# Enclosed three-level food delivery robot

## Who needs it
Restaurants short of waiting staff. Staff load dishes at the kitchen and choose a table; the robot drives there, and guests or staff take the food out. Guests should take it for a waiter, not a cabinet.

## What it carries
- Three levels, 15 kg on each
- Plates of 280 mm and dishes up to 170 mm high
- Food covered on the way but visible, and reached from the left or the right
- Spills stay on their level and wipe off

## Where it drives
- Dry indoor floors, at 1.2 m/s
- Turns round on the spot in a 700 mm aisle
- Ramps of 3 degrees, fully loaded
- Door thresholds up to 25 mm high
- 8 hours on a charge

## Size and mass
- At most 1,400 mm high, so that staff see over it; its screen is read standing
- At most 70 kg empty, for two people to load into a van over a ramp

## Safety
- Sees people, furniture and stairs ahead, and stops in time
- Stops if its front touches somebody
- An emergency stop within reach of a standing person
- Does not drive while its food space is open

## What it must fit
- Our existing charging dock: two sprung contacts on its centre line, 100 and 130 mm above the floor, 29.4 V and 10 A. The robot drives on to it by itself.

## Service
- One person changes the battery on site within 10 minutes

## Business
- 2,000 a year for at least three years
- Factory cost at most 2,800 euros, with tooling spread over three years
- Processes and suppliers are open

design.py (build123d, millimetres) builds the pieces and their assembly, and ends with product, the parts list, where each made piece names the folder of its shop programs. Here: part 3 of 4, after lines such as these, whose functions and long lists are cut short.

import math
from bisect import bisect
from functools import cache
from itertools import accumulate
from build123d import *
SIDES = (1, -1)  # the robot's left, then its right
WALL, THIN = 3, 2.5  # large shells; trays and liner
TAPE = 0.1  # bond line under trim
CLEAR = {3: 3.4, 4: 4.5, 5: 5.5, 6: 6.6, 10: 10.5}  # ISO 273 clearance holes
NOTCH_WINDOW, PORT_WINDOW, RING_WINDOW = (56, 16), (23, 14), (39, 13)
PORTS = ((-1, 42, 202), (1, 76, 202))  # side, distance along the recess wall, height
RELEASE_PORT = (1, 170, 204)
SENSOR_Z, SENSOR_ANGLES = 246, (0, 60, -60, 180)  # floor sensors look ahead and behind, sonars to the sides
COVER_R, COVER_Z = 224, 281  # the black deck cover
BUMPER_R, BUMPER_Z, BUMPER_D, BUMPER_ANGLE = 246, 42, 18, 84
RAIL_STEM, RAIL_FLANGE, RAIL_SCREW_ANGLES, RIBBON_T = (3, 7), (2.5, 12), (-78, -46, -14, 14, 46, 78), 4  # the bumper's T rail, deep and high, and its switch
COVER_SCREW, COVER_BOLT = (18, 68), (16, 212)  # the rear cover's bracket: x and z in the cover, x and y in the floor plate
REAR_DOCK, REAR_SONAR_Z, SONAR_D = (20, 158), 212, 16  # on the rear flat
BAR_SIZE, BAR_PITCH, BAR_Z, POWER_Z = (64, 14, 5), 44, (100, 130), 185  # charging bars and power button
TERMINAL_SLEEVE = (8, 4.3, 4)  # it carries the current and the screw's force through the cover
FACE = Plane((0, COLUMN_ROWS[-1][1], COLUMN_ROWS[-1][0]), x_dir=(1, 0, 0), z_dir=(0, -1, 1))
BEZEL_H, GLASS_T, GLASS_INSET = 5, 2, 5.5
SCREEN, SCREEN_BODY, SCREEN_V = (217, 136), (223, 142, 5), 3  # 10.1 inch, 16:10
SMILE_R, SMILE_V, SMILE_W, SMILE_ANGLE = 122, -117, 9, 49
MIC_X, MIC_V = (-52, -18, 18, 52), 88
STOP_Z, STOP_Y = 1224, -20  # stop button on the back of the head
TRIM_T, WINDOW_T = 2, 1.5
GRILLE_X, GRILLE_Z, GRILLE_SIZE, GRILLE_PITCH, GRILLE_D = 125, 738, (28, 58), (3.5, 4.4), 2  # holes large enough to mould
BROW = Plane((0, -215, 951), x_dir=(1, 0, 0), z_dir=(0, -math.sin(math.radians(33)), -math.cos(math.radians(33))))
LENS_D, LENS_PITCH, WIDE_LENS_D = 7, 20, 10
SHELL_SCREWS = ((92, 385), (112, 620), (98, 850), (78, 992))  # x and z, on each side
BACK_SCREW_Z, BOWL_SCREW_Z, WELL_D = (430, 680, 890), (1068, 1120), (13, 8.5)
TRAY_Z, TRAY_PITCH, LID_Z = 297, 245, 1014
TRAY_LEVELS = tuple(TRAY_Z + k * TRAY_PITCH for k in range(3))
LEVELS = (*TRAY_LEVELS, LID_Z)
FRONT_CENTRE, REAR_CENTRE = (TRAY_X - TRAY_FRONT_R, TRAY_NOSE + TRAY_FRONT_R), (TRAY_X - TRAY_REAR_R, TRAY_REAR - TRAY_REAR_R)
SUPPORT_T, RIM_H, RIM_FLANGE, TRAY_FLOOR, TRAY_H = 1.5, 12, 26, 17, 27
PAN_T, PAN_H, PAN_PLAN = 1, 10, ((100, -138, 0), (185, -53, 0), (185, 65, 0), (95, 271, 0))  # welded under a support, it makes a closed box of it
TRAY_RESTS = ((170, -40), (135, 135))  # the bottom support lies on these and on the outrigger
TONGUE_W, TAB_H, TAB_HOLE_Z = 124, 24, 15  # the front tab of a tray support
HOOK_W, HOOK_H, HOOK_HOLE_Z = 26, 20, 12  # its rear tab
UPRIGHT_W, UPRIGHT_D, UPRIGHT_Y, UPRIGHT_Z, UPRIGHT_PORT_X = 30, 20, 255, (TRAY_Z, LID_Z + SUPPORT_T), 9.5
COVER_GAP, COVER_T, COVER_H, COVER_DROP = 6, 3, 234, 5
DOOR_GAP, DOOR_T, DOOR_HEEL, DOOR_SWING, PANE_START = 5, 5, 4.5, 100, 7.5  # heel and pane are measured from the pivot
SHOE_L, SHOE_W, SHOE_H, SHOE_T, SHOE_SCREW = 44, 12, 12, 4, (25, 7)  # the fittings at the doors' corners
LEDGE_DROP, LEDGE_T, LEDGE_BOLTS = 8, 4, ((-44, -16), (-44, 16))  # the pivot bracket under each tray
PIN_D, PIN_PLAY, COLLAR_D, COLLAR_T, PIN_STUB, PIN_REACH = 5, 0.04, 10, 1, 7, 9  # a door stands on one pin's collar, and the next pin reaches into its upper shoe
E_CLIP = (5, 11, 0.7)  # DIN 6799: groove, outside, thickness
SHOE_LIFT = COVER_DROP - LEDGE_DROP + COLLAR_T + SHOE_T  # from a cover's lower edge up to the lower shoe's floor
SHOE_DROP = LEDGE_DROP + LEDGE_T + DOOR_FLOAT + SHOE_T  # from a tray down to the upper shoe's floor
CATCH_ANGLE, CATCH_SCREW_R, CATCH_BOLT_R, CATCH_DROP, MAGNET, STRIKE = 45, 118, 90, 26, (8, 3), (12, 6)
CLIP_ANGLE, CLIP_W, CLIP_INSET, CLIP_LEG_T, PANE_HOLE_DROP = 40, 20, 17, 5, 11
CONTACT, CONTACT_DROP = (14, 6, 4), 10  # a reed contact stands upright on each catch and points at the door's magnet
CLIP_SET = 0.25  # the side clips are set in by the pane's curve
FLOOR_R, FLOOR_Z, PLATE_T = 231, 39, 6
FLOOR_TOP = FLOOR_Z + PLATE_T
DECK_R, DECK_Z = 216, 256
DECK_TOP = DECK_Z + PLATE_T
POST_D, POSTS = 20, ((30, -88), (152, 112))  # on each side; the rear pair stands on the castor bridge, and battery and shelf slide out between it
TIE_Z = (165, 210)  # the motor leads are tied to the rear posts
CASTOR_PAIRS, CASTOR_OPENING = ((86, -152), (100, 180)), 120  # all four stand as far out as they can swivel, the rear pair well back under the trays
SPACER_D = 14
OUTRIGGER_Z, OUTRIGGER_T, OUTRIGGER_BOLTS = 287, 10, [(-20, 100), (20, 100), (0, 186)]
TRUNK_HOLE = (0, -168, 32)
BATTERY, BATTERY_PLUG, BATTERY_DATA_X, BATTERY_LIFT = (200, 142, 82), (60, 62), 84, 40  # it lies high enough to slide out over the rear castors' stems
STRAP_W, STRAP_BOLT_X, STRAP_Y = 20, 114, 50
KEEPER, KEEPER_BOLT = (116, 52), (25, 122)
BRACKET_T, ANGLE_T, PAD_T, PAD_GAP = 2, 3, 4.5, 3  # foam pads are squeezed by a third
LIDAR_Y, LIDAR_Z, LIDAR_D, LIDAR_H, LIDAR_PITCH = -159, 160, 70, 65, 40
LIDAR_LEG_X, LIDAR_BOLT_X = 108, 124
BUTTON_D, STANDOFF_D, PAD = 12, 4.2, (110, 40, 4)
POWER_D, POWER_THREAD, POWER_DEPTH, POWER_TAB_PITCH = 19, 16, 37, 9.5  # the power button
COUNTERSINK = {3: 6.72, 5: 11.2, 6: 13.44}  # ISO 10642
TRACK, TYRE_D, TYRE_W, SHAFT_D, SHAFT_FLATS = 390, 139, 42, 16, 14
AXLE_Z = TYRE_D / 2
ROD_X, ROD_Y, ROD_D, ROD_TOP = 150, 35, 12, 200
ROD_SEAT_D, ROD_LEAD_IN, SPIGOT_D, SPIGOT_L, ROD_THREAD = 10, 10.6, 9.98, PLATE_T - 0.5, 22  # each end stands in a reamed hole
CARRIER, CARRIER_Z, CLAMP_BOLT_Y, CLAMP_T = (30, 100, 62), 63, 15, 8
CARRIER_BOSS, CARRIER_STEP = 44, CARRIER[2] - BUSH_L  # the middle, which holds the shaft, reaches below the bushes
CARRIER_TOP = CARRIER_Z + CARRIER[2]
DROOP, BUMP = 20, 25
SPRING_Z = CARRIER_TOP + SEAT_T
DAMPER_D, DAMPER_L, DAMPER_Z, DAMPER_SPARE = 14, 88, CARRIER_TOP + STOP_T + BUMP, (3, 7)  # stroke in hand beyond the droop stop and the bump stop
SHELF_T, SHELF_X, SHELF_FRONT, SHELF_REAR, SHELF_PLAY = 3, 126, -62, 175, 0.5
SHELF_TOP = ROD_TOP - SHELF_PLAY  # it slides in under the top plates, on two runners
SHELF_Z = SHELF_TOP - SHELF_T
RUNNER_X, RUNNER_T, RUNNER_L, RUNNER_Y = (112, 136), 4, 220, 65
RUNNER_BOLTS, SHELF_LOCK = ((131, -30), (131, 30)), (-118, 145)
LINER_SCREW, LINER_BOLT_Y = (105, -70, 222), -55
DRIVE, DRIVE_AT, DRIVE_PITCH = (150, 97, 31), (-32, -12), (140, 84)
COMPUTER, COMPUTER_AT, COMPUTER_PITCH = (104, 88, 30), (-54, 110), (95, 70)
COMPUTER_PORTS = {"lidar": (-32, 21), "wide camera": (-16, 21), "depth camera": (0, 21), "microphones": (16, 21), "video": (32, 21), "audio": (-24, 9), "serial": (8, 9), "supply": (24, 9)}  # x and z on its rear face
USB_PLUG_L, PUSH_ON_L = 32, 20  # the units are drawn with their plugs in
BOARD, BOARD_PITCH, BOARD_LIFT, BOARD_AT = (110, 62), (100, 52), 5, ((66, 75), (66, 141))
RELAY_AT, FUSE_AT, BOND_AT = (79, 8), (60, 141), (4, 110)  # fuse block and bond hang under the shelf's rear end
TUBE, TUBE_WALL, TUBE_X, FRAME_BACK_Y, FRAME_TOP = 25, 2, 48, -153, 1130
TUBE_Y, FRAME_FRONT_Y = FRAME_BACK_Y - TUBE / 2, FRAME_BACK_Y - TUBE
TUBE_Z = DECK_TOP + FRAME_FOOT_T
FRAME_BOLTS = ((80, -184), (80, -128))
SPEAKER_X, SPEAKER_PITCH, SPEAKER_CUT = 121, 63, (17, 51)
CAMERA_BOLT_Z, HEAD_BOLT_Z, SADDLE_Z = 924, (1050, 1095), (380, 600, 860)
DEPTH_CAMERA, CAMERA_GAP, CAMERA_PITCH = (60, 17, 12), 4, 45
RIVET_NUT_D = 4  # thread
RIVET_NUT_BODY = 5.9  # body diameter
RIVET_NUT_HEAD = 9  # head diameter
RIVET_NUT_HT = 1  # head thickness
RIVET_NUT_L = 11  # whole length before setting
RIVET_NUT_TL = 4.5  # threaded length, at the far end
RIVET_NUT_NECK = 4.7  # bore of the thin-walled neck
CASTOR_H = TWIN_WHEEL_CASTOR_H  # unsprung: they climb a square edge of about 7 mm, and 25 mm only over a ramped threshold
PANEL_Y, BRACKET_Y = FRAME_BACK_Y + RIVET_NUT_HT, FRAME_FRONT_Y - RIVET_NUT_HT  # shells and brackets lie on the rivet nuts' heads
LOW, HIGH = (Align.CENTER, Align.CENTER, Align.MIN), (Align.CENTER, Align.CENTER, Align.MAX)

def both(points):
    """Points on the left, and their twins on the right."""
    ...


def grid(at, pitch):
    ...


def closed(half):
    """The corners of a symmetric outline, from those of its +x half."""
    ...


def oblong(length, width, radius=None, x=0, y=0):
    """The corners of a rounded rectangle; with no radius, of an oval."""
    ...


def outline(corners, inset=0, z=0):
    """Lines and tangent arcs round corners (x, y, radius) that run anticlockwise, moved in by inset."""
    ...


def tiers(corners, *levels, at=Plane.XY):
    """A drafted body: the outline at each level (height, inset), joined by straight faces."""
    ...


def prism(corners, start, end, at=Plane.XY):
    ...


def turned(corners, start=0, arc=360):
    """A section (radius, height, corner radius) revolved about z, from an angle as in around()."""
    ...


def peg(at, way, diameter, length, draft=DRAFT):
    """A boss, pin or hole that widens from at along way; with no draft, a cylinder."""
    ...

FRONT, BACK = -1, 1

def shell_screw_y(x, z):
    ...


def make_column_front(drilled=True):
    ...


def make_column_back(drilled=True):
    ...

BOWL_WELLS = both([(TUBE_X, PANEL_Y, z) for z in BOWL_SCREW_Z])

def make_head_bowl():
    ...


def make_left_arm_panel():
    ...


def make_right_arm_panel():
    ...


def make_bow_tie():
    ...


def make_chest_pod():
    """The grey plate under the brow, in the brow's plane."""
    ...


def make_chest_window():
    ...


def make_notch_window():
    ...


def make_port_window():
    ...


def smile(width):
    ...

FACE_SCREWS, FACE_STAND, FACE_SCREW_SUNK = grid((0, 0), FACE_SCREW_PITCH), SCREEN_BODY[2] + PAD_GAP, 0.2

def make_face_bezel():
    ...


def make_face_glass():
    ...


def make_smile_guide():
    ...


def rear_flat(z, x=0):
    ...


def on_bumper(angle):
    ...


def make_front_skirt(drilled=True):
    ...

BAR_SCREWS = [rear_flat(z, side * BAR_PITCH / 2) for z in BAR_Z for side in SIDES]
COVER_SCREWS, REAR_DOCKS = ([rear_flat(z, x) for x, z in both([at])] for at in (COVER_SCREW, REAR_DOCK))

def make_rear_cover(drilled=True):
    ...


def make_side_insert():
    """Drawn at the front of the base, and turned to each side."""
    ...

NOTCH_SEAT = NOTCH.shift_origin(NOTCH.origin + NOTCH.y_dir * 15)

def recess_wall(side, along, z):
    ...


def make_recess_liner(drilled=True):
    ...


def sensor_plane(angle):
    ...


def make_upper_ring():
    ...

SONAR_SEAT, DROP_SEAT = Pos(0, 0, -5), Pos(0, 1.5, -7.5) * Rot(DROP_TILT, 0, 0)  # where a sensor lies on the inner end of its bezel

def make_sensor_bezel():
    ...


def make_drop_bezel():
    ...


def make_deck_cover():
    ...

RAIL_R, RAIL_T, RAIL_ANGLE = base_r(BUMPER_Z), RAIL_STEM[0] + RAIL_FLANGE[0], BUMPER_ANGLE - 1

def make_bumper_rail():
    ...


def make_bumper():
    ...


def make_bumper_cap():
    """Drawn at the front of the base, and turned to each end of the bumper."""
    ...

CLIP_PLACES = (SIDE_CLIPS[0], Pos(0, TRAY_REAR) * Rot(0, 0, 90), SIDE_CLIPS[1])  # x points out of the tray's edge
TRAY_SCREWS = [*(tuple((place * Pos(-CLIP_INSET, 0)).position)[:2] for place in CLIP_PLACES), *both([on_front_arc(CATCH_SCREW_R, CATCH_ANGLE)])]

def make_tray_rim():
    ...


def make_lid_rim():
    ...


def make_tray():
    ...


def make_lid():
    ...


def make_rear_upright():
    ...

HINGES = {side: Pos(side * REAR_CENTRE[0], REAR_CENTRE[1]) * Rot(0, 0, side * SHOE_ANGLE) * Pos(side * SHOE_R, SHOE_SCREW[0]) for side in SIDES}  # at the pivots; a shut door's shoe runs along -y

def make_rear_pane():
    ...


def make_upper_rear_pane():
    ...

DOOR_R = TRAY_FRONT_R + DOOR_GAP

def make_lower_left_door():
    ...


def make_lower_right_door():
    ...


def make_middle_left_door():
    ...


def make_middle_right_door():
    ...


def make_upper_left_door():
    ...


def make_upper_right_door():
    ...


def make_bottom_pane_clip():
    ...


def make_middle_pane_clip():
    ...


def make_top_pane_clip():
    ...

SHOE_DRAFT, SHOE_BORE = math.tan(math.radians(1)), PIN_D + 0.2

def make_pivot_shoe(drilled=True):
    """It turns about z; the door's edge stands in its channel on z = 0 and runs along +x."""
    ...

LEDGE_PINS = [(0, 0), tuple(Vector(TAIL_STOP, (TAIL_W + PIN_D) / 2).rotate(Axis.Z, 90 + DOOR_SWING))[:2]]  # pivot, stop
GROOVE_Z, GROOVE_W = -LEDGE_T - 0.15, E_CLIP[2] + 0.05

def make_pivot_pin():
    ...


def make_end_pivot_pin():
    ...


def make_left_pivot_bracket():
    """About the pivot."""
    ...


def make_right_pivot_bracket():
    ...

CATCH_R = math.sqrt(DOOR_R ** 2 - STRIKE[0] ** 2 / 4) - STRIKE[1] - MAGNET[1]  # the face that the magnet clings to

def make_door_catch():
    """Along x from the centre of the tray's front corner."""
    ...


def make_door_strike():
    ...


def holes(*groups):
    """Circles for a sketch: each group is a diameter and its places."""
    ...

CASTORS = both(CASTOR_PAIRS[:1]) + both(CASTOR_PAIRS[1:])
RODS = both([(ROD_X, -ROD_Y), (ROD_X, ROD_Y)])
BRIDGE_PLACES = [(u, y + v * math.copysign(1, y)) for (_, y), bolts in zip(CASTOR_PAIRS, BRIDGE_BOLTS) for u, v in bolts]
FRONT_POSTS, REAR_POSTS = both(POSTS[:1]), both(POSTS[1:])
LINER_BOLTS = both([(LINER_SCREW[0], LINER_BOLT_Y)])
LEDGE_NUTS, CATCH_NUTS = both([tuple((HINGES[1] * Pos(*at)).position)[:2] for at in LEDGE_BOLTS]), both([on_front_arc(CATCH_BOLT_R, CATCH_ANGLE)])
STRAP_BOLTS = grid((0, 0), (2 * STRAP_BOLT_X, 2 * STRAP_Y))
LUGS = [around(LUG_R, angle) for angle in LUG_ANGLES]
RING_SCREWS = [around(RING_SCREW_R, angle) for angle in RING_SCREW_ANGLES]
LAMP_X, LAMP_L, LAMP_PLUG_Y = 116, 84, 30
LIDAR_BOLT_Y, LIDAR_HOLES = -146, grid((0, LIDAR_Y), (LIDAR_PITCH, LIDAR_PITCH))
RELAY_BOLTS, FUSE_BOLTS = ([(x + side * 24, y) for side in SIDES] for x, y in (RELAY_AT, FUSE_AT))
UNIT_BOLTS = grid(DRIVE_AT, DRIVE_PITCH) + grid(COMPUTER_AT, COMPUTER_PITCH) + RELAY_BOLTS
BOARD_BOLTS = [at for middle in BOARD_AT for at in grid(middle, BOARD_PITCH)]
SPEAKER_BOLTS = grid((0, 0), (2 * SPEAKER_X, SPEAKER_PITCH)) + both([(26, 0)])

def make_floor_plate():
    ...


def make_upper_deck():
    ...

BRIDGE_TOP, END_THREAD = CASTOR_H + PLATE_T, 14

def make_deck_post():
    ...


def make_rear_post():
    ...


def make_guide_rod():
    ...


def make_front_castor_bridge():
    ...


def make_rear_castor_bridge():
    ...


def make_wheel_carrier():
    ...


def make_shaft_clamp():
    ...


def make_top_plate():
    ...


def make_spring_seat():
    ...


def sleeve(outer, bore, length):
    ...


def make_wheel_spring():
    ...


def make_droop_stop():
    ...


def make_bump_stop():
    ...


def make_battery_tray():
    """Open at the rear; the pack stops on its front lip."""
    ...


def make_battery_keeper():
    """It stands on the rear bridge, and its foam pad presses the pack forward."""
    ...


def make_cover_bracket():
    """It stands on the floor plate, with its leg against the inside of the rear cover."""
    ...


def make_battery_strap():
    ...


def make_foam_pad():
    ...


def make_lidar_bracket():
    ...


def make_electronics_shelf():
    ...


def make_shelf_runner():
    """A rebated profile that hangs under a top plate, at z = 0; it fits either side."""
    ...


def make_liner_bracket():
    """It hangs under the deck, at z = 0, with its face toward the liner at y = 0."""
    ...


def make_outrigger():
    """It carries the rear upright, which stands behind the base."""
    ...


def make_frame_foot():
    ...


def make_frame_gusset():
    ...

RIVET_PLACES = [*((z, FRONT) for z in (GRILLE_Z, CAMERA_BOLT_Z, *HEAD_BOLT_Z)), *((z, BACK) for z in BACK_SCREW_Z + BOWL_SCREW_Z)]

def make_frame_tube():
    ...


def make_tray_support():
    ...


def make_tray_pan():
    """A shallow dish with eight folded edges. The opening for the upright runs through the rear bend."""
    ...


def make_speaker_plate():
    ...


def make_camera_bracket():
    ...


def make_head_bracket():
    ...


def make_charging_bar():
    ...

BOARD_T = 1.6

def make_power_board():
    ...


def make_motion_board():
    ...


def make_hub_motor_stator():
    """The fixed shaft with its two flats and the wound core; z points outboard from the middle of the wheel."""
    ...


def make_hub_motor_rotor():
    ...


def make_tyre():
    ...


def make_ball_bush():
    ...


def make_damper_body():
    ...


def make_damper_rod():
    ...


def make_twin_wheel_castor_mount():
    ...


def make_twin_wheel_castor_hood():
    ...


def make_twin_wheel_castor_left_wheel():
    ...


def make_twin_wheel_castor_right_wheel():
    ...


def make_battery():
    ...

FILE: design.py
def cased(size, case, bolts, bolt, sockets=(), fins=0):
    """A unit on a base plate with screw holes; sockets are (x, y, length, width), half way up its case."""
    with BuildPart() as unit:
        with BuildSketch():
            RectangleRounded(*size[:2], 3)
            add(holes((CLEAR[bolt], bolts)), mode=Mode.SUBTRACT)
        extrude(amount=BRACKET_T)
        with BuildSketch():
            RectangleRounded(*case, 2)
        extrude(amount=size[2])
        for x, y, length, width in sockets:
            with Locations((x, y, size[2] / 2)):
                Box(length, width, 9)
        if fins:
            with Locations((0, 0, size[2])), GridLocations(8, 1, fins, 1):
                Box(4, case[1], 8, mode=Mode.SUBTRACT)
    return unit.part


def make_servo_drive():
    return cased(DRIVE, (128, 84), grid((0, 0), DRIVE_PITCH), 4, [(-38, 44, 30, 8), (0, 44, 14, 8), (38, 44, 30, 8), (64 + PUSH_ON_L / 2, -28, PUSH_ON_L, 18)], 14)


def make_computer():
    with BuildPart() as computer:
        add(cased(COMPUTER, (84, COMPUTER[1]), grid((0, 0), COMPUTER_PITCH), 4, fins=9))
        with Locations([(x, (COMPUTER[1] + USB_PLUG_L) / 2, z) for x, z in COMPUTER_PORTS.values()]):
            Box(14, USB_PLUG_L, 8)
    return computer.part


def make_drive_relay():
    return cased((58, 30, 30), (30, 28), both([(24, 0)]), 4, [(0, -14 - PUSH_ON_L / 2, 24, PUSH_ON_L), (6, 18, 14, 8)])


def make_main_fuse():
    return cased((58, 22, 20), (36, 20), both([(24, 0)]), 4, [(0, end * (10 + PUSH_ON_L / 2), 24, PUSH_ON_L) for end in SIDES])


def make_amplifier():
    return cased((60, 36, 14), (42, 32), both([(26, 0)]), 3, [(0, 17, 34, 4), (0, -17, 12, 4)])


def make_lidar():
    with BuildPart() as lidar:
        Cylinder(LIDAR_D / 2, LIDAR_H, align=LOW)
        fillet(lidar.edges().sort_by(Axis.Z)[-1], 2)
        add(turned(oblong(12, 28, 0, LIDAR_D / 2, LIDAR_H - 22)), mode=Mode.SUBTRACT)  # the optical window
        with Locations((0, 0, LIDAR_H - 22)), PolarLocations(LIDAR_D / 2 - 4, 4, 45):  # the struts of its cage
            Box(7, 7, 28)
        with Locations((0, LIDAR_D / 2, 7)):
            Box(14, 10, 9)
        with GridLocations(LIDAR_PITCH, LIDAR_PITCH, 2, 2):
            Cylinder(1.5, 7, align=LOW, mode=Mode.SUBTRACT)
    return lidar.part


def make_depth_camera():
    with BuildPart() as camera:
        with BuildSketch():
            RectangleRounded(*DEPTH_CAMERA[:2], 4)
        extrude(amount=-DEPTH_CAMERA[2])
        with GridLocations(LENS_PITCH, 1, 3, 1):
            Cylinder(LENS_D / 2, 1, mode=Mode.SUBTRACT)
        with Locations((0, 0, -DEPTH_CAMERA[2])), GridLocations(CAMERA_PITCH, 1, 2, 1):
            Cylinder(1.5, 6, align=LOW, mode=Mode.SUBTRACT)
    return camera.part


def sensor(length, width, depth, nose=None):
    """A small potted module that is bonded on by its face at z = 0, with its socket behind."""
    with BuildPart() as module:
        with BuildSketch():
            RectangleRounded(length, width, 2)
        extrude(amount=-depth)
        with Locations((0, 0, -depth)):
            Box(9, 5, 3, align=HIGH)
        if nose:
            add(prism(oblong(*nose[:2]), 0, nose[2]))
    return module.part


def make_ring_sensor():
    return sensor(RING_WINDOW[0] + 2, RING_WINDOW[1] + 2, 11, (RING_WINDOW[0] - 3, RING_WINDOW[1] - 3, 5.5))


def make_drop_sensor():
    return sensor(RING_WINDOW[0] + 2, RING_WINDOW[1] + 2, 11, (RING_WINDOW[0] - 7, 6, 6))


def make_rear_sonar():
    return sensor(22, 22, 10, (SONAR_D, SONAR_D, WALL))


def make_dock_receiver():
    return sensor(16, 14, 5)


def make_wide_camera():
    return sensor(30, 16, 10, (WIDE_LENS_D, WIDE_LENS_D, THIN + WINDOW_T))


def make_microphone_bar():
    return sensor(120, 12, 5)


def make_smile_lamp():
    with BuildPart() as strip:
        extrude(smile(SMILE_W + 1), amount=2, dir=(0, 0, -1))
    return strip.part


def make_floor_lamp():
    with BuildPart() as strip:
        Box(16, LAMP_L, 2.5, align=HIGH)
        with Locations((0, LAMP_PLUG_Y)):  # its socket stands up through the floor plate
            Cylinder(6, PLATE_T + 5, align=LOW)
    return strip.part


def make_bumper_switch():
    with BuildPart() as ribbon:
        add(turned(oblong(RIBBON_T - TAPE, 9, 0, RAIL_R + RAIL_T + (RIBBON_T + TAPE) / 2, BUMPER_Z), 2 - BUMPER_ANGLE, 2 * BUMPER_ANGLE - 4))
    return ribbon.part


def make_touchscreen():
    with BuildPart() as screen:
        with BuildSketch():
            RectangleRounded(*SCREEN, 1)
        extrude(amount=BEZEL_H)
        with BuildSketch():
            RectangleRounded(*SCREEN_BODY[:2], 4)
        extrude(amount=-SCREEN_BODY[2])
        with Locations((0, -25 - SCREEN_V, -SCREEN_BODY[2])):
            Box(20, 9, 5, align=HIGH)
    return screen.part


def make_speaker():
    with BuildPart() as speaker:
        with BuildSketch():
            RectangleRounded(SPEAKER_CUT[0] + 3, SPEAKER_PITCH + 8, 4)
            with GridLocations(1, SPEAKER_PITCH, 1, 2):
                Circle(1.6, mode=Mode.SUBTRACT)
        extrude(amount=BRACKET_T)
        add(tiers(oblong(*SPEAKER_CUT), (-6, 2), (0, 0.3)))
        Box(12, 24, 14, align=HIGH)
        add(tiers(oblong(*SPEAKER_CUT), (-2, 6), (BRACKET_T, 1)), mode=Mode.SUBTRACT)
    return speaker.part


def make_stop_button_body():
    with BuildPart() as body:
        Cylinder(10, 5, align=LOW)
        Cylinder(8, 28, align=HIGH)
        with Locations((0, 0, 5)):
            Cylinder(5.05, 12, align=HIGH, mode=Mode.SUBTRACT)
    return body.part

def make_stop_button_head():
    with BuildPart() as head:
        with Locations((0, 0, 27)):
            Cylinder(15, 14, align=HIGH)
            fillet(head.edges().sort_by(Axis.Z)[-1], 6)
            Cylinder(5, 30, align=HIGH)
    return head.part


def make_push_button():
    with BuildPart() as button:
        Cylinder(8, 1.5, align=LOW)
        Cylinder(5, 2.5, align=LOW)
        Cylinder(BUTTON_D / 2, 18, align=HIGH)
    return button.part


def make_power_button():
    with BuildPart() as button:
        Cylinder(11, 2, align=LOW)
        Cylinder(7.25, 2.3, align=LOW)
        Cylinder(POWER_D / 2, POWER_THREAD, align=HIGH)
        Cylinder(8.5, POWER_DEPTH - 7, align=HIGH)
        with GridLocations(POWER_TAB_PITCH, 1, 2, 1):
            Box(0.5, 2.8, POWER_DEPTH, align=HIGH)
    return button.part


def make_cable_saddle():
    """Its foot sticks on z = 0, and the cables run along y."""
    with BuildPart() as saddle:
        Box(29, 20, 2, align=LOW)
        with BuildSketch(Plane.XZ), Locations((0, 14)):
            RectangleRounded(29, 27, 5)
            RectangleRounded(26, 24, 3.5, mode=Mode.SUBTRACT)
        extrude(amount=3, both=True)
    return saddle.part


def make_cable_tie():
    """Round a post, and the motor lead that lies along its front."""
    r = POST_D / 2
    loop = closed([(0, -r - 7, 2.6), (r, -4.5, r), (r, r, r)])
    with BuildPart() as tie:
        with BuildSketch():
            add(Face(outline(loop, -1.2)))
            with Locations((0, r + 3)):
                Rectangle(7, 5)
            add(Face(outline(loop)), mode=Mode.SUBTRACT)
        extrude(amount=4.8)
    return tie.part


LUG_T, LUG_L, LUG_BARREL = 0.8, 12, 4


def make_cable_lug():
    with BuildPart() as lug:
        with BuildSketch():
            Circle(4)
            Rectangle(LUG_L - 4, 3.4, align=(Align.MIN, Align.CENTER))
            Circle(2.15, mode=Mode.SUBTRACT)
        extrude(amount=LUG_T)
        add(peg((LUG_L, 0, LUG_BARREL / 2 + 0.1), (-1, 0, 0), LUG_BARREL, 5, 0))
    return lug.part


def make_grommet():
    radius = TRUNK_HOLE[2] / 2
    with BuildPart() as grommet:
        add(turned(oblong(5, PLATE_T + 4, 1, radius, PLATE_T / 2)))
        add(turned(oblong(6, PLATE_T, 0, radius + 3, PLATE_T / 2)), mode=Mode.SUBTRACT)
    return grommet.part


# Fasteners, to their standards

BUTTON_HEADS = {3: (5.7, 1.65, 2), 4: (7.6, 2.2, 2.5), 5: (9.5, 2.75, 3), 6: (10.5, 3.3, 4)}  # ISO 7380: head, its height, key
CLINCH = {3: (4.2, 6.3, 1.5), 4: (5.4, 7.9, 2), 5: (6.4, 8.7, 2)}  # shank, body, height


@cache
def button_screw(d, length):
    head, height, key = BUTTON_HEADS[d]
    with BuildPart() as screw:
        with BuildSketch(Plane.XZ):
            Polygon((0, -length), (0.4 * d, -length), (d / 2, 0.1 * d - length), (d / 2, 0), (head / 2, 0), (head / 2, 0.2 * height), (0.4 * head, 0.65 * height), (0.62 * key, height), (0, height), align=None)
        revolve(axis=Axis.Z)
        with BuildSketch(Plane.XY.offset(height)):
            RegularPolygon(key / 2, 6, major_radius=False)
        extrude(amount=-0.6 * height, mode=Mode.SUBTRACT)
    return screw.part


def make_rod_screw():
    """ISO 7380-2, M6 x 20."""
    with BuildPart() as screw:
        add(button_screw(6, 20))
        Cylinder(6.8, 1.2, align=LOW)
    return screw.part


def make_thumb_screw():
    """DIN 464, M5 x 10."""
    with BuildPart() as screw:
        Cylinder(2.5, 10, align=HIGH)
        Cylinder(5, 7.5, align=LOW)
        with Locations((0, 0, 7.5)):
            Cylinder(10, 4, align=LOW)
    return screw.part


def make_tray_rest():
    with BuildPart() as standoff:
        with BuildSketch():
            RegularPolygon(4, 6, major_radius=False)
        extrude(amount=TRAY_Z - DECK_TOP)
        Cylinder(2.5, 8, align=HIGH)
    return standoff.part


def make_pin_clip():
    groove, outside, thickness = E_CLIP
    with BuildPart() as ring:
        add(sleeve(outside, groove, thickness))
        Box(outside, 0.8 * groove, 2 * outside, align=(Align.MIN, Align.CENTER, Align.CENTER), mode=Mode.SUBTRACT)
    return ring.part


@cache
def tapping_screw(length):
    with BuildPart() as screw:
        with BuildSketch(Plane.XZ):
            Polygon((0, -length), (0.35, -length), (1.75, 2.8 - length), (1.75, 0), (3.3, 0), (3.3, 1.7), (2.25, 2.9), (0, 2.9), align=None)
        revolve(axis=Axis.Z)
        with BuildSketch(Plane.XY.offset(2.9)):
            Rectangle(3.6, 0.8)
            Rectangle(0.8, 3.6)
        extrude(amount=-1.5, mode=Mode.SUBTRACT)
    return screw.part


def countersunk_screw(d, length):
    with BuildPart() as screw:
        Cone(d / 2, COUNTERSINK[d] / 2, (COUNTERSINK[d] - d) / 2, align=HIGH)
        Cylinder(d / 2, length, align=HIGH)
        with BuildSketch():
            RegularPolygon(BUTTON_HEADS[d][2] / 2, 6, major_radius=False)
        extrude(amount=-0.4 * d, mode=Mode.SUBTRACT)
    return screw.part


def nut(d, flats, height):
    with BuildPart() as hexagon:
        with BuildSketch():
            RegularPolygon(flats / 2, 6, major_radius=False)
            Circle(d / 2, mode=Mode.SUBTRACT)
        extrude(amount=height)
    return hexagon.part


def clinch_nut(d):
    shank, body, height = CLINCH[d]
    with BuildPart() as clinch:
        Cylinder(body / 2, height, align=LOW)
        Cylinder(shank / 2, 0.9, align=HIGH)
        Hole(d / 2)
    return clinch.part


def dowel(length):
    with BuildPart() as pin:
        Cylinder(PIN_D / 2, length, align=LOW)
        chamfer(pin.edges().filter_by(GeomType.CIRCLE), 0.5)
    return pin.part


def make_rivet_nut_nut():
    with BuildPart() as nut:
        Cylinder(RIVET_NUT_HEAD / 2, RIVET_NUT_HT, align=(Align.CENTER, Align.CENTER, Align.MIN))
        Cylinder(RIVET_NUT_BODY / 2, RIVET_NUT_L - RIVET_NUT_HT, align=(Align.CENTER, Align.CENTER, Align.MAX))
        chamfer(nut.faces().sort_by(Axis.Z)[0].edges(), 0.4)
        with Locations((0, 0, (RIVET_NUT_HT - RIVET_NUT_L) / 2 - 0.3)):
            with PolarLocations(RIVET_NUT_BODY / 2, 24):  # straight knurl
                Box(0.3, 0.06 * RIVET_NUT_BODY, RIVET_NUT_L - RIVET_NUT_HT - 0.6, mode=Mode.SUBTRACT)
        Cylinder(RIVET_NUT_D / 2, 3 * RIVET_NUT_L, mode=Mode.SUBTRACT)
        with Locations((0, 0, RIVET_NUT_HT - RIVET_NUT_L + RIVET_NUT_TL)):  # the neck that folds
            Cylinder(RIVET_NUT_NECK / 2, RIVET_NUT_L, align=(Align.CENTER, Align.CENTER, Align.MIN), mode=Mode.SUBTRACT)
    return nut.part


if __name__ == "__main__":
    UP, DOWN, AHEAD, REAR = (0, 0, 1), (0, 0, -1), (0, -1, 0), (0, 1, 0)
    FLIP = Rot(180, 0, 0)

    def facing(way, points):
        return [Plane(at, z_dir=way).location for at in points]

    def level(z, points, way=UP):
        return facing(way, [(x, y, z) for x, y in points])

    def laid(shape, places):
        return [Compound(shape.solids()).move(place) for place in places]

    def names(piece, *numbers):
        return [f"{piece}-{k}" for k in numbers]

    def run(piece, count, start=0):
        return names(piece, *range(start + 1, start + count + 1))

    TURNS = [Rot(0, 0, 0), Rot(0, 0, 180)]  # left side, right side
    WHEELS = [turn * Plane((TRACK / 2, 0, AXLE_Z), x_dir=(0, 1, 0), z_dir=(1, 0, 0)).location for turn in TURNS]
    CARRIERS = both([(ROD_X, 0)])
    CLAMP_Z, SPRING_TOP = AXLE_Z - SHAFT_FLATS / 2 - CLAMP_T, ROD_TOP + PLATE_T
    SWIVELS = [Pos(x, y, CASTOR_H) * Rot(0, 0, 90) for x, y in CASTORS]
    BATTERY_Z = FLOOR_TOP + BATTERY_LIFT + BRACKET_T
    BOARD_Z = SHELF_TOP + BOARD_LIFT
    PLATE_Y = BRACKET_Y - BRACKET_T
    BAFFLE = Plane((0, PLATE_Y, GRILLE_Z), x_dir=(1, 0, 0), z_dir=AHEAD).location
    CAMERA = BROW.offset(-CAMERA_GAP).location
    STOP = Plane((0, STOP_Y, STOP_Z), z_dir=REAR).location
    POWER, RELEASE = rear_flat(POWER_Z), recess_wall(*RELEASE_PORT)
    HEAD = FACE.location
    DOORS = [(k, side) for k in range(3) for side in SIDES]
    DOOR_NAMES = [f"{('Lower', 'Middle', 'Upper')[k]} {'left' if side > 0 else 'right'} door" for k, side in DOORS]
    COVER_ZS = [z - COVER_DROP for z in TRAY_LEVELS]
    SHOES = [(side, Plane(HINGES[side].position + (0, 0, z), x_dir=-Plane(HINGES[side]).y_dir, z_dir=way)) for k, side in DOORS for z, way in ((COVER_ZS[k] + SHOE_LIFT, UP), (LEVELS[k + 1] - SHOE_DROP, DOWN))]
    OUTWARD = {side: Plane(HINGES[side]).x_dir * side for side in SIDES}
    SHOE_FLANK = SHOE_W / 2 - (SHOE_T + SHOE_SCREW[1] - BUTTON_HEADS[3][0] / 2) * SHOE_DRAFT
    LEDGE_ZS = [z - LEDGE_DROP - LEDGE_T for z in LEVELS]
    PIVOTS, STOP_PINS = (both([tuple((HINGES[1] * Pos(*at)).position)[:2]]) for at in LEDGE_PINS)
    TERMINALS = [rear_flat(z).location * Rot(0, 180, 0) * Pos(0, 0, TERMINAL_SLEEVE[2]) for z in BAR_Z]  # screw, spring washer, lug, sleeve and bar: no plastic lies in the joint
    DOCKS = [*((recess_wall(*port), THIN) for port in PORTS), *((at, WALL) for at in REAR_DOCKS)]  # the front pair finds the dock's beacon, and the rear pair steers the bars on to it
    RING_SEATS = [Plane(sensor_plane(angle).location * (SONAR_SEAT if angle % 180 else DROP_SEAT)) for angle in SENSOR_ANGLES]
    BOND = Pos(*BOND_AT, SHELF_Z) * FLIP
    CATCHES = [Pos(side * FRONT_CENTRE[0], FRONT_CENTRE[1], LEVELS[k + 1]) * Rot(0, 0, side * (90 - CATCH_ANGLE) - 90) for k, side in DOORS]
    GUSSETS = [Plane((side * TUBE_X + PLATE_T / 2, FRAME_FRONT_Y, TUBE_Z), x_dir=AHEAD, z_dir=(-1, 0, 0)).location for side in SIDES]
    TONGUES = [(side * TUBE_X, z + TAB_HOLE_Z) for z in LEVELS for side in SIDES]
    CAP_ANGLE = BUMPER_ANGLE + 3.3

    def on_catches(radius, drop=CATCH_DROP):
        return [at * Location((radius, 0, -drop), (0, 90, 0)) for at in CATCHES]

    assembly = Compound(children=[
        Pos(0, 0, FLOOR_Z) * make_floor_plate(),  # Floor plate-1
        *laid(make_deck_post(), level(FLOOR_TOP, FRONT_POSTS)),  # Deck post
        *laid(make_rear_post(), level(BRIDGE_TOP, REAR_POSTS)),  # Rear post
        *laid(make_guide_rod(), level(FLOOR_TOP - SPIGOT_L, RODS)),  # Guide rod
        *laid(make_rod_screw(), level(FLOOR_Z, RODS, DOWN) + level(SPRING_TOP, RODS)),  # Rod screw
        *laid(button_screw(6, 16), level(FLOOR_Z, FRONT_POSTS, DOWN) + level(CASTOR_H, REAR_POSTS, DOWN) + level(DECK_TOP, both(POSTS))),  # Post screw
        *laid(make_cable_tie(), [Pos(x, y, z) for x, y in REAR_POSTS for z in TIE_Z]),  # Cable tie
        *laid(make_floor_lamp(), [Pos(side * LAMP_X, 0, FLOOR_Z) for side in SIDES]),  # Floor lamp
        *laid(sleeve(SPACER_D, 6.4, CASTOR_H - FLOOR_TOP), level(FLOOR_TOP, BRIDGE_PLACES)),  # Bridge spacer
        Pos(0, CASTOR_PAIRS[0][1], CASTOR_H) * TURNS[1] * make_front_castor_bridge(),  # Front castor bridge-1
        Pos(0, CASTOR_PAIRS[1][1], CASTOR_H) * make_rear_castor_bridge(),  # Rear castor bridge-1
        *laid(button_screw(6, 40), level(BRIDGE_TOP, BRIDGE_PLACES)),  # Bridge screw
        *laid(make_twin_wheel_castor_mount(), SWIVELS),  # Castor stem
        *laid(make_twin_wheel_castor_hood(), SWIVELS),  # Castor hood
        *laid(make_twin_wheel_castor_left_wheel(), SWIVELS),  # Castor left wheel
        *laid(make_twin_wheel_castor_right_wheel(), SWIVELS),  # Castor right wheel
        *laid(nut(10, 16, 8.4), level(BRIDGE_TOP, CASTORS)),  # Castor nut
        *laid(make_hub_motor_stator(), WHEELS),  # Hub motor stator
        *laid(make_hub_motor_rotor(), WHEELS),  # Hub motor rotor
        *laid(make_tyre(), WHEELS),  # Tyre
        *laid(make_wheel_carrier(), [Pos(x, y, CARRIER_Z) for x, y in CARRIERS]),  # Wheel carrier
        *laid(make_ball_bush(), level(CARRIER_Z + CARRIER_STEP, RODS)),  # Ball bush
        *laid(make_shaft_clamp(), [Pos(x, y, CLAMP_Z) for x, y in CARRIERS]),  # Shaft clamp
        *laid(button_screw(5, 20), level(CLAMP_Z, both([(ROD_X, side * CLAMP_BOLT_Y) for side in SIDES]), DOWN)),  # Clamp screw
        *laid(make_droop_stop(), level(FLOOR_TOP, RODS)),  # Droop stop
        *laid(make_bump_stop(), level(CARRIER_TOP, CARRIERS)),  # Bump stop
        *laid(make_spring_seat(), level(CARRIER_TOP, RODS) + level(ROD_TOP, RODS, DOWN)),  # Spring seat
        *laid(make_wheel_spring(), level(SPRING_Z, RODS)),  # Wheel spring
        *laid(make_top_plate(), [turn * Pos(ROD_X, 0, ROD_TOP) for turn in TURNS]),  # Top plate
        *laid(make_damper_body(), level(DAMPER_Z, CARRIERS)),  # Damper body
        *laid(make_damper_rod(), level(CARRIER_TOP, CARRIERS)),  # Damper rod
        *laid(sleeve(10, 5.3, BATTERY_LIFT), level(FLOOR_TOP, STRAP_BOLTS)),  # Battery spacer
        Pos(0, 0, FLOOR_TOP + BATTERY_LIFT) * make_battery_tray(),  # Battery tray-1
        Pos(0, 0, BATTERY_Z) * make_battery(),  # Battery-1
        *laid(make_foam_pad(), [Location((0, BATTERY[1] / 2 + PAD_GAP, BRIDGE_TOP + KEEPER[1] - PAD[1] / 2), (90, 0, 0)), HEAD * Pos(0, 25, -SCREEN_BODY[2] - PAD_GAP)]),  # Foam pad
        *laid(make_battery_strap(), [Pos(0, end * STRAP_Y, BATTERY_Z) for end in SIDES]),  # Battery strap
        *laid(button_screw(5, 50), level(BATTERY_Z + BRACKET_T, STRAP_BOLTS)),  # Strap screw
        Pos(0, 0, BRIDGE_TOP) * make_battery_keeper(),  # Battery keeper-1
        *laid(make_thumb_screw(), level(BRIDGE_TOP + ANGLE_T, both([KEEPER_BOLT])) + level(SHELF_Z - RUNNER_T, [SHELF_LOCK], DOWN)),  # Thumb screw
        Pos(0, 0, BRIDGE_TOP) * make_lidar_bracket(),  # Lidar bracket-1
        Pos(0, LIDAR_Y, LIDAR_Z) * make_lidar(),  # Lidar-1
        *laid(button_screw(3, 8), level(LIDAR_Z - BRACKET_T, LIDAR_HOLES, DOWN)),  # Lidar screw
        *laid(button_screw(4, 8), level(BRIDGE_TOP + BRACKET_T, both([(LIDAR_BOLT_X, LIDAR_BOLT_Y)])) + level(DECK_TOP + WALL, RING_SCREWS)),  # Base screw
        Pos(0, 0, SHELF_Z) * make_electronics_shelf(),  # Electronics shelf-1
        *laid(clinch_nut(4), level(SHELF_Z, UNIT_BOLTS, DOWN) + level(SHELF_TOP, [*FUSE_BOLTS, BOND_AT])),  # Shelf nut
        Pos(*SHELF_LOCK, SHELF_TOP) * clinch_nut(5),  # Drawer nut-1
        *laid(make_shelf_runner(), [Pos(0, RUNNER_Y, ROD_TOP) * turn for turn in TURNS]),  # Shelf runner
        *laid(button_screw(4, 12), level(SPRING_TOP, both(RUNNER_BOLTS))),  # Shelf screw
        Pos(*DRIVE_AT, SHELF_TOP) * make_servo_drive(),  # Servo drive-1
        Pos(*COMPUTER_AT, SHELF_TOP) * make_computer(),  # Computer-1
        Pos(*RELAY_AT, SHELF_TOP) * make_drive_relay(),  # Drive relay-1
        Pos(*FUSE_AT, SHELF_Z) * FLIP * make_main_fuse(),  # Main fuse-1
        *laid(button_screw(4, 8), level(SHELF_TOP + BRACKET_T, UNIT_BOLTS) + level(SHELF_Z - BRACKET_T, FUSE_BOLTS, DOWN)),  # Unit screw
        *laid(make_cable_lug(), [BOND, *TERMINALS]),  # Cable lug
        BOND * Pos(0, 0, LUG_T) * button_screw(4, 8),  # Bond screw-1
        *laid(sleeve(STANDOFF_D, 3, SHELF_T + BOARD_LIFT), level(SHELF_Z, BOARD_BOLTS)),  # Standoff
        Pos(*BOARD_AT[0], BOARD_Z) * make_power_board(),  # Power board-1
        Pos(*BOARD_AT[1], BOARD_Z) * make_motion_board(),  # Motion board-1
        *laid(button_screw(3, 6), level(BOARD_Z + BOARD_T, BOARD_BOLTS)),  # Board screw
        Pos(0, 0, 0) * make_recess_liner(),  # Recess liner-1
        *laid(make_liner_bracket(), [Pos(x, y, DECK_Z) for x, y, _ in both([LINER_SCREW])]),  # Liner bracket
        *laid(tapping_screw(13), facing(REAR, [(x, y + ANGLE_T, z) for x, y, z in both([LINER_SCREW])])),  # Liner screw
        *laid(clinch_nut(4), level(DECK_Z - ANGLE_T, LINER_BOLTS, DOWN)),  # Liner nut
        *laid(button_screw(4, 12), level(DECK_TOP, LINER_BOLTS)),  # Liner bolt
        NOTCH_SEAT.location * make_notch_window(),  # Notch window-1
        NOTCH_SEAT.offset(-THIN).location * make_wide_camera(),  # Wide camera-1
        *laid(make_port_window(), [at.location for at, _ in DOCKS]),  # Port window
        *laid(make_dock_receiver(), [at.offset(-wall).location for at, wall in DOCKS]),  # Dock receiver
        rear_flat(REAR_SONAR_Z).offset(-WALL).location * make_rear_sonar(),  # Rear sonar-1
        POWER.location * make_power_button(),  # Power button-1
        POWER.offset(-WALL).location * FLIP * nut(POWER_D, 22, 3),  # Power button nut-1
        RELEASE.location * make_push_button(),  # Push button-1
        RELEASE.offset(-THIN).location * FLIP * nut(BUTTON_D, 15, 2.5),  # Push button nut-1
        Pos(0, 0, DECK_Z) * make_upper_deck(),  # Upper deck-1
        Pos(*TRUNK_HOLE[:2], DECK_Z) * make_grommet(),  # Grommet-1
        Pos(0, 0, 0) * make_front_skirt(),  # Front skirt-1
        Pos(0, 0, 0) * make_rear_cover(),  # Rear cover-1
        *laid(tapping_screw(16), level(FLOOR_Z, LUGS, DOWN)),  # Skirt screw
        Pos(0, 0, FLOOR_TOP) * make_cover_bracket(),  # Cover bracket-1
        *laid(button_screw(4, 8), level(FLOOR_TOP + ANGLE_T, both([COVER_BOLT]))),  # Cover bolt
        *laid(clinch_nut(4), [at.offset(-WALL - ANGLE_T).location * FLIP for at in COVER_SCREWS]),  # Cover nut
        *laid(button_screw(4, 10), [at.location for at in COVER_SCREWS]),  # Cover screw
        *laid(make_charging_bar(), [rear_flat(z).location for z in BAR_Z]),  # Charging bar
        *laid(button_screw(4, 8), [at.offset(-WALL).location * FLIP for at in BAR_SCREWS]),  # Bar screw
        *laid(sleeve(*TERMINAL_SLEEVE), [at * FLIP for at in TERMINALS]),  # Terminal sleeve
        *laid(sleeve(9, 4.3, 0.5), [at * Pos(0, 0, LUG_T) for at in TERMINALS]),  # Terminal washer
        *laid(button_screw(4, 10), [at * Pos(0, 0, LUG_T + 0.5) for at in TERMINALS]),  # Terminal screw
        Pos(0, 0, 0) * make_upper_ring(),  # Upper ring-1
        *laid(make_sensor_bezel(), [sensor_plane(angle).location for angle in SENSOR_ANGLES[1:3]]),  # Sensor bezel
        *laid(make_drop_bezel(), [sensor_plane(angle).location for angle in SENSOR_ANGLES[::3]]),  # Drop bezel
        *laid(make_drop_sensor(), [at.location for at in RING_SEATS[::3]]),  # Drop sensor
        *laid(make_ring_sensor(), [at.location for at in RING_SEATS[1:3]]),  # Ultrasonic sensor
        *laid(make_side_insert(), [Rot(0, 0, side * 90) for side in SIDES]),  # Side insert
        Pos(0, 0, 0) * make_bumper_rail(),  # Bumper rail-1
        *laid(button_screw(3, 8), [on_bumper(angle).offset(-WALL).location * FLIP for angle in RAIL_SCREW_ANGLES]),  # Rail screw
        Pos(0, 0, 0) * make_bumper_switch(),  # Bumper switch-1
        Pos(0, 0, 0) * make_bumper(),  # Bumper-1
        *laid(make_bumper_cap(), [Rot(0, 0, side * CAP_ANGLE) for side in SIDES]),  # Bumper cap
        Pos(0, 0, DECK_TOP) * make_frame_foot(),  # Frame foot-1
        *laid(make_frame_tube(), [Pos(side * TUBE_X, TUBE_Y, TUBE_Z) for side in SIDES]),  # Frame tube
        *laid(make_frame_gusset(), GUSSETS),  # Frame gusset
        *laid(make_rivet_nut_nut(), [Plane((x, TUBE_Y + wall * TUBE / 2, z), z_dir=(0, wall, 0)).location for x in (TUBE_X, -TUBE_X) for z, wall in RIVET_PLACES]),  # Rivet nut
        *laid(button_screw(6, 16), level(TUBE_Z, both(FRAME_BOLTS))),  # Frame screw
        Pos(0, 0, 0) * make_column_back(),  # Column back-1
        *laid(button_screw(4, 16), facing(REAR, both([(TUBE_X, PANEL_Y + WALL, z) for z in BACK_SCREW_Z]))),  # Back screw
        *laid(make_cable_saddle(), [Plane((0, PANEL_Y, z), x_dir=(1, 0, 0), z_dir=AHEAD).location for z in SADDLE_Z]),  # Cable saddle
        Pos(0, 0, COVER_Z) * make_deck_cover(),  # Deck cover-1
        *laid(sleeve(SPACER_D, 6.4, OUTRIGGER_Z - DECK_TOP), level(DECK_TOP, OUTRIGGER_BOLTS)),  # Outrigger spacer
        *laid(make_tray_rest(), level(DECK_TOP, both(TRAY_RESTS))),  # Tray rest
        Pos(0, 0, OUTRIGGER_Z) * make_outrigger(),  # Outrigger-1
        *laid(countersunk_screw(6, 45), level(TRAY_Z, OUTRIGGER_BOLTS)),  # Outrigger screw
        Pos(0, UPRIGHT_Y, UPRIGHT_Z[0]) * make_rear_upright(),  # Rear upright-1
        *laid(button_screw(5, 20), level(OUTRIGGER_Z, both([(UPRIGHT_PORT_X, UPRIGHT_Y)]), DOWN)),  # Upright screw
        *laid(make_tray_support(), [Pos(0, 0, z) for z in LEVELS]),  # Tray support
        *laid(make_tray_pan(), [Pos(0, 0, z - PAN_H) for z in LEVELS[1:]]),  # Tray pan
        *laid(clinch_nut(5), facing(REAR, [(x, FRAME_BACK_Y + SUPPORT_T, z) for x, z in TONGUES])),  # Support nut
        *laid(button_screw(5, 8), facing(AHEAD, [(x, FRAME_BACK_Y - TUBE_WALL, z) for x, z in TONGUES])),  # Support screw
        *laid(button_screw(5, 10), facing(REAR, [(0, UPRIGHT_Y + UPRIGHT_D / 2 + SUPPORT_T, z - HOOK_HOLE_Z) for z in LEVELS[1:]])),  # Tab screw
        *laid(make_tray_rim(), [Pos(0, 0, z) for z in TRAY_LEVELS]),  # Tray rim
        *laid(make_tray(), [Pos(0, 0, z) for z in TRAY_LEVELS]),  # Tray
        Pos(0, 0, LID_Z) * make_lid_rim(),  # Lid rim-1
        Pos(0, 0, LID_Z) * make_lid(),  # Lid-1
        *laid(make_bottom_pane_clip(), [Pos(0, 0, TRAY_Z) * at for at in CLIP_PLACES]),  # Bottom pane clip
        *laid(make_middle_pane_clip(), [Pos(0, 0, z) * at for z in TRAY_LEVELS[1:] for at in CLIP_PLACES]),  # Middle pane clip
        *laid(make_top_pane_clip(), [Pos(0, 0, LID_Z) * at for at in CLIP_PLACES]),  # Top pane clip
        *laid(tapping_screw(16), [at for z in LEVELS for at in level(z - WALL, TRAY_SCREWS[:3], DOWN)]),  # Clip screw
        *laid(make_door_catch(), CATCHES),  # Door catch
        *laid(tapping_screw(16), [at * Pos(CATCH_SCREW_R, 0, -ANGLE_T) * FLIP for at in CATCHES]),  # Catch screw
        *laid(button_screw(4, 8), [at * Pos(CATCH_BOLT_R, 0, -ANGLE_T) * FLIP for at in CATCHES]),  # Catch bolt
        *laid(clinch_nut(4), [at * Pos(CATCH_BOLT_R, 0, SUPPORT_T) for at in CATCHES]),  # Catch nut
        *laid(tapping_screw(13), level(TRAY_Z, TRAY_SCREWS[3:], DOWN)),  # Tray screw
        *laid(Cylinder(MAGNET[0] / 2, MAGNET[1], align=LOW), on_catches(CATCH_R)),  # Magnet
        *laid(Box(*CONTACT, align=LOW), on_catches(CATCH_R, CONTACT_DROP)),  # Door contact
        *laid(make_door_strike(), on_catches(CATCH_R + MAGNET[1])),  # Door strike
        *laid(button_screw(4, 10), on_catches(DOOR_R + DOOR_T)),  # Strike screw
        *laid(make_rear_pane(), [Pos(0, 0, z) for z in COVER_ZS[:2]]),  # Rear pane
        Pos(0, 0, COVER_ZS[2]) * make_upper_rear_pane(),  # Upper rear pane-1
        *laid(button_screw(3, 8), [at * Location((COVER_GAP + COVER_T + out, 0, z + COVER_H - PANE_HOLE_DROP), (0, 90, 0)) for z in COVER_ZS for at, out in zip(CLIP_PLACES, (CLIP_SET, 0, CLIP_SET))]),  # Pane screw
        Pos(0, 0, COVER_ZS[0]) * make_lower_left_door(),  # Lower left door-1
        Pos(0, 0, COVER_ZS[0]) * make_lower_right_door(),  # Lower right door-1
        Pos(0, 0, COVER_ZS[1]) * make_middle_left_door(),  # Middle left door-1
        Pos(0, 0, COVER_ZS[1]) * make_middle_right_door(),  # Middle right door-1
        Pos(0, 0, COVER_ZS[2]) * make_upper_left_door(),  # Upper left door-1
        Pos(0, 0, COVER_ZS[2]) * make_upper_right_door(),  # Upper right door-1
        *laid(make_left_pivot_bracket(), [Pos(0, 0, z) * HINGES[1] for z in LEDGE_ZS]),  # Left pivot bracket
        *laid(make_right_pivot_bracket(), [Pos(0, 0, z) * HINGES[-1] for z in LEDGE_ZS]),  # Right pivot bracket
        *laid(sleeve(10, 5.3, LEDGE_DROP), [at for z in LEDGE_ZS for at in level(z + LEDGE_T, LEDGE_NUTS)]),  # Pivot spacer
        *laid(countersunk_screw(5, 16), [at for z in LEDGE_ZS for at in level(z, LEDGE_NUTS, DOWN)]),  # Pivot screw
        *laid(clinch_nut(5), [at for z in LEVELS for at in level(z + SUPPORT_T, LEDGE_NUTS)]),  # Pivot nut
        *laid(make_end_pivot_pin(), level(LEDGE_ZS[0] + LEDGE_T, PIVOTS)),  # End pivot pin
        *laid(make_pivot_pin(), [at for z in LEDGE_ZS[1:] for at in level(z + LEDGE_T, PIVOTS)]),  # Pivot pin
        *laid(make_pin_clip(), [Plane((*at, z + LEDGE_T + GROOVE_Z - GROOVE_W), x_dir=-OUTWARD[side]).location for z in LEDGE_ZS for side, at in zip(SIDES, PIVOTS)]),  # Pin clip

        *laid(dowel(10), level(LEDGE_ZS[0], STOP_PINS)),  # End stop pin
        *laid(dowel(20), [at for z in LEVELS[1:] for at in level(z - SHOE_DROP, STOP_PINS)]),  # Stop pin
        *laid(make_pivot_shoe(), [at.location for _, at in SHOES]),  # Pivot shoe
        *laid(button_screw(3, 12), [Plane(at.from_local_coords((SHOE_SCREW[0], 0, SHOE_SCREW[1])) + OUTWARD[side] * SHOE_FLANK, z_dir=OUTWARD[side]).location for side, at in SHOES]),  # Shoe screw
        BAFFLE * Pos(0, 0, -BRACKET_T) * make_speaker_plate(),  # Speaker plate-1
        *laid(make_speaker(), [BAFFLE * Pos(side * SPEAKER_X, 0) for side in SIDES]),  # Speaker
        BAFFLE * make_amplifier(),  # Amplifier-1
        *laid(button_screw(3, 6), [BAFFLE * Pos(x, y, BRACKET_T) for x, y in SPEAKER_BOLTS]),  # Speaker screw
        *laid(clinch_nut(3), [BAFFLE * Pos(x, y, -BRACKET_T) * FLIP for x, y in SPEAKER_BOLTS]),  # Speaker nut
        Pos(0, BRACKET_Y, CAMERA_BOLT_Z) * make_camera_bracket(),  # Camera bracket-1
        CAMERA * make_depth_camera(),  # Depth camera-1
        *laid(button_screw(3, 6), [CAMERA * Pos(side * CAMERA_PITCH / 2, 0, -DEPTH_CAMERA[2] - BRACKET_T) * FLIP for side in SIDES]),  # Camera screw
        Pos(0, BRACKET_Y, HEAD_BOLT_Z[0]) * make_head_bracket(),  # Head bracket-1
        *laid(button_screw(4, 16), facing(AHEAD, both([(TUBE_X, PLATE_Y, z) for z, wall in RIVET_PLACES if wall == FRONT]))),  # Bracket screw
        Pos(0, 0, 0) * make_head_bowl(),  # Head bowl-1
        *laid(button_screw(4, 16), facing(REAR, [(x, y + WALL, z) for x, y, z in BOWL_WELLS])),  # Bowl screw
        STOP * make_stop_button_body(),  # Stop button body-1
        STOP * make_stop_button_head(),  # Stop button head-1
        STOP * Pos(0, 0, -WALL) * FLIP * sleeve(20, 16, 4),  # Stop button nut-1
        Pos(0, 0, 0) * make_column_front(),  # Column front-1
        *laid(tapping_screw(13), facing(REAR, [(x, shell_screw_y(x, z) + WALL, z) for x, z in both(SHELL_SCREWS)])),  # Shell screw
        Pos(0, 0, 0) * make_left_arm_panel(),  # Left arm panel-1
        Pos(0, 0, 0) * make_right_arm_panel(),  # Right arm panel-1
        Pos(0, 0, 0) * make_bow_tie(),  # Bow tie-1
        BROW.location * make_chest_pod(),  # Chest pod-1
        BROW.location * make_chest_window(),  # Chest window-1
        HEAD * make_face_bezel(),  # Face bezel-1
        *laid(countersunk_screw(3, 16), [HEAD * Pos(x, y, BEZEL_H - GLASS_T - FACE_SCREW_SUNK) for x, y in FACE_SCREWS]),  # Face screw
        *laid(clinch_nut(3), [HEAD * Pos(x, y, -FACE_STAND - BRACKET_T) * FLIP for x, y in FACE_SCREWS]),  # Face nut
        HEAD * Pos(0, 0, BEZEL_H - GLASS_T) * make_face_glass(),  # Face glass-1
        HEAD * Pos(0, SCREEN_V) * make_touchscreen(),  # Touchscreen-1
        HEAD * make_smile_guide(),  # Smile guide-1
        HEAD * Pos(0, 0, -2) * make_smile_lamp(),  # Smile lamp-1
        HEAD * Pos(0, MIC_V) * make_microphone_bar(),  # Microphone bar-1
    ])

    WHITE, GREY, BLACK, PAINT = "white plastic", "#6e6e70 plastic", "black plastic", "black paint"
    S235, DC01 = "mild steel S235", "steel DC01"
    MADE = [
        (S235, "zinc steel", ["Floor plate", "Upper deck", "Front castor bridge", "Rear castor bridge", "Shaft clamp", "Top plate", "Liner bracket", "Left pivot bracket", "Right pivot bracket", "Door catch", "Battery keeper", "Cover bracket"]),
        (S235, PAINT, ["Outrigger", "Frame foot", "Frame tube", "Frame gusset"]),
        (DC01, "zinc steel", ["Battery tray", "Battery strap", "Lidar bracket", "Speaker plate", "Camera bracket", "Head bracket"]),
        ("structural steel S355", PAINT, ["Tray support"]),
        (DC01, PAINT, ["Tray pan"]),
        ("free-cutting steel 11SMnPb30", "zinc steel", ["Deck post", "Rear post", "Door strike"]),
        ("stainless steel 303", "stainless steel", ["Pivot pin", "End pivot pin"]),
        ("hardened shaft steel", "ground steel", ["Guide rod"]),
        ("spring steel", "blackened steel", ["Wheel spring"]),
        ("aluminium 6061-T6", "aluminium", ["Wheel carrier"]),
        ("aluminium 5052-H32", "aluminium", ["Electronics shelf"]),
        ("aluminium 6063-T6", "anodised aluminium", ["Rear upright", "Bottom pane clip", "Middle pane clip", "Top pane clip", "Shelf runner", "Bumper rail"]),
        ("brass C260", "nickel", ["Charging bar"]),
        ("PA6-GF30", BLACK, ["Spring seat"]),
        ("rubber NR", "black rubber", ["Droop stop", "Bump stop"]),
        ("rubber EPDM", "black rubber", ["Bumper"]),
        ("foam", "black foam", ["Foam pad"]),
        ("FR4", "green plastic", ["Power board", "Motion board"]),
        ("ABS", WHITE, ["Front skirt", "Rear cover", "Upper ring", "Column front", "Column back", "Head bowl", "Tray rim", "Lid rim"]),
        ("ABS", GREY, ["Recess liner", "Side insert", "Left arm panel", "Right arm panel", "Bow tie"]),
        ("ABS", "#b0b0b2 plastic", ["Chest pod"]),
        ("ABS", BLACK, ["Deck cover", "Tray", "Lid", "Sensor bezel", "Drop bezel", "Bumper cap", "Face bezel"]),
        ("acrylic", "#1c1c1e plastic", ["Face glass", "Chest window", "Notch window", "Port window"]),  # dark, and clear to infrared
        ("PC", "#0a28f0 plastic", ["Smile guide"]),
        ("zinc", "nickel", ["Pivot shoe"]),
        ("acrylic", "clear", ["Rear pane", "Upper rear pane", *DOOR_NAMES]),
    ]
    STANDARD = {  # but for terminals, bond and rear cover, every machine screw and nut goes in with a thread locker that is safe on plastics
        "ISO7380 M3x6": ["Board screw", "Speaker screw", "Camera screw"], "ISO7380 M3x8": ["Lidar screw", "Pane screw", "Rail screw"], "ISO7380 M3x12": ["Shoe screw"],
        "ISO7380 M4x8": ["Base screw", "Bar screw", "Unit screw", "Bond screw", "Catch bolt", "Cover bolt"], "ISO7380 M4x10": ["Strike screw", "Terminal screw", "Cover screw"],
        "ISO7380 M4x12": ["Shelf screw", "Liner bolt"], "ISO7380 M4x16": ["Back screw", "Bracket screw", "Bowl screw"],
        "ISO7380 M5x8": ["Support screw"], "ISO7380 M5x10": ["Tab screw"], "ISO7380 M5x20": ["Upright screw", "Clamp screw"], "ISO7380 M5x50": ["Strap screw"],
        "ISO7380 M6x16": ["Post screw", "Frame screw"], "ISO7380 M6x40": ["Bridge screw"],
        "ISO10642 M3x16": ["Face screw"], "ISO10642 M5x16": ["Pivot screw"], "ISO10642 M6x45": ["Outrigger screw"],
        "TAPPING 3.5x13": ["Tray screw", "Shell screw", "Liner screw"], "TAPPING 3.5x16": ["Skirt screw", "Clip screw", "Catch screw"],
        "ISO4032 M10": ["Castor nut"], "DIN137 M4": ["Terminal washer"], "DIN6799 5": ["Pin clip"],
        "CLINCH M3": ["Speaker nut", "Face nut"], "CLINCH M4": ["Shelf nut", "Liner nut", "Catch nut", "Cover nut"], "CLINCH M5": ["Support nut", "Pivot nut", "Drawer nut"], "STANDOFF M3x8": ["Standoff"],
        "ISO2338 5x10": ["End stop pin"], "ISO2338 5x20": ["Stop pin"], "MAGNET 8x3": ["Magnet"],
    }

    def thread(male, d, pitch, start, end, at=(0, 0)):
        return {"male": male, "d": d, "pitch": pitch, "from": [*at, start], "to": [*at, end]}

    def unit(name, material, finish, grams, *threads):
        return {"bought": name, "material": material, "finish": finish, "grams": grams, **({"threads": list(threads)} if threads else {})}

    MOTOR = "brushless hub servo motor 5.5 inch, 24 V 150 W, 3 N m, 9 N m peak, 4096 encoder, sealed bearings, IP54, built-in spring-applied brake 2.5 N m, 10 W"
    CASTOR = "twin-wheel apparatus castor 60, M10 x 15, 50 kg, polyurethane treads, sealed ball bearings in wheels and swivel"  # each wheel is drawn in one with its tread and bearing
    DAMPER = f"oil damper M14 x 1.5 with hexagon collar, stroke {DROOP + BUMP + sum(DAMPER_SPARE)}, rod M4"
    BUTTON = "latching panel push button 12 mm, 36 V 2 A"
    POWER_BUTTON = "latching panel push button 19 mm, flush, 36 V 5 A"
    E_STOP = "emergency stop button 16 mm, 30 mm head, twist to release, 2 NC, 24 V 3 A"
    UNITS = {
        "Hub motor stator": unit(MOTOR, "steel", "steel", 1450),
        "Hub motor rotor": unit(MOTOR, "aluminium", PAINT, 1150),
        "Tyre": unit(MOTOR, "rubber", "black rubber", 250),
        "Castor stem": unit(CASTOR, "zinc steel", "zinc steel", 25.1, thread(True, 10, 1.5, 0, 15)),
        "Castor hood": unit(CASTOR, "pa6", BLACK, 40.5),
        "Castor left wheel": unit(CASTOR, "pa6", BLACK, 28),
        "Castor right wheel": unit(CASTOR, "pa6", BLACK, 28),
        "Ball bush": unit("linear ball bush 12 x 21 x 57, long, 657 N", "bearing steel", "ground steel", 80),
        "Damper body": unit(DAMPER, "steel", "blackened steel", 75, thread(True, DAMPER_D, 1.5, 0, SPRING_TOP - DAMPER_Z)),
        "Damper rod": unit(DAMPER, "steel", "chrome", 7, thread(True, 4, 0.7, 0, -8)),
        "Bridge spacer": unit("spacer sleeve 6.4 x 14 x 25, steel", "zinc steel", "zinc steel", 24),
        "Outrigger spacer": unit("spacer sleeve 6.4 x 14 x 25, black steel", "zinc steel", "blackened steel", 24),
        "Pivot spacer": unit("spacer sleeve 5.3 x 10 x 8, steel", "zinc steel", "zinc steel", 3.5),
        "Battery spacer": unit("spacer sleeve 5.3 x 10 x 40, steel", "zinc steel", "zinc steel", 17.7),
        "Terminal sleeve": unit("spacer sleeve 4.3 x 8 x 4, nickel-plated brass", "brass", "nickel", 1.2),
        "Tray rest": unit("hexagon standoff M5 x 35 + 8, 8 across flats, black steel", "zinc steel", "blackened steel", 15, thread(True, 5, 0.8, 0, -8)),
        "Rod screw": unit("flanged button head screw ISO 7380-2, M6 x 20", "steel", "blackened steel", 6, thread(True, 6, 1, 0, -20)),
        "Thumb screw": unit("knurled thumb screw M5 x 10, with collar, head 20 x 11.5", "zinc steel", "zinc steel", 15.5, thread(True, 5, 0.8, 0, -10)),
        "Rivet nut": unit("blind rivet nut M4, flat head, sheet 0.5-3, steel", "zinc steel", "zinc steel", 1.38, thread(False, 4, 0.7, -5.5, -10)),  # its neck is drawn unfolded
        "Cable lug": unit("crimp ring lug M4 for 2.5 mm2, tinned", "copper", "nickel", 0.9),
        "Cable tie": unit("nylon tie strap, 4.8 wide", "pa6", BLACK, 0.7),
        "Cable saddle": unit("self-adhesive wire saddle 26 x 24", "pa6", WHITE, 2.3),
        "Grommet": unit("rubber grommet for a 32 mm hole in 6 mm plate", "rubber", "black rubber", 3),
        "Battery": unit("lithium battery pack 24 V 30 Ah, 18650 cells, BMS protection with thermistor, gauge and CAN, switched charge port with 15 A fuse, two XT60 plugs", "pvc", "#2468c8 plastic", 4800),
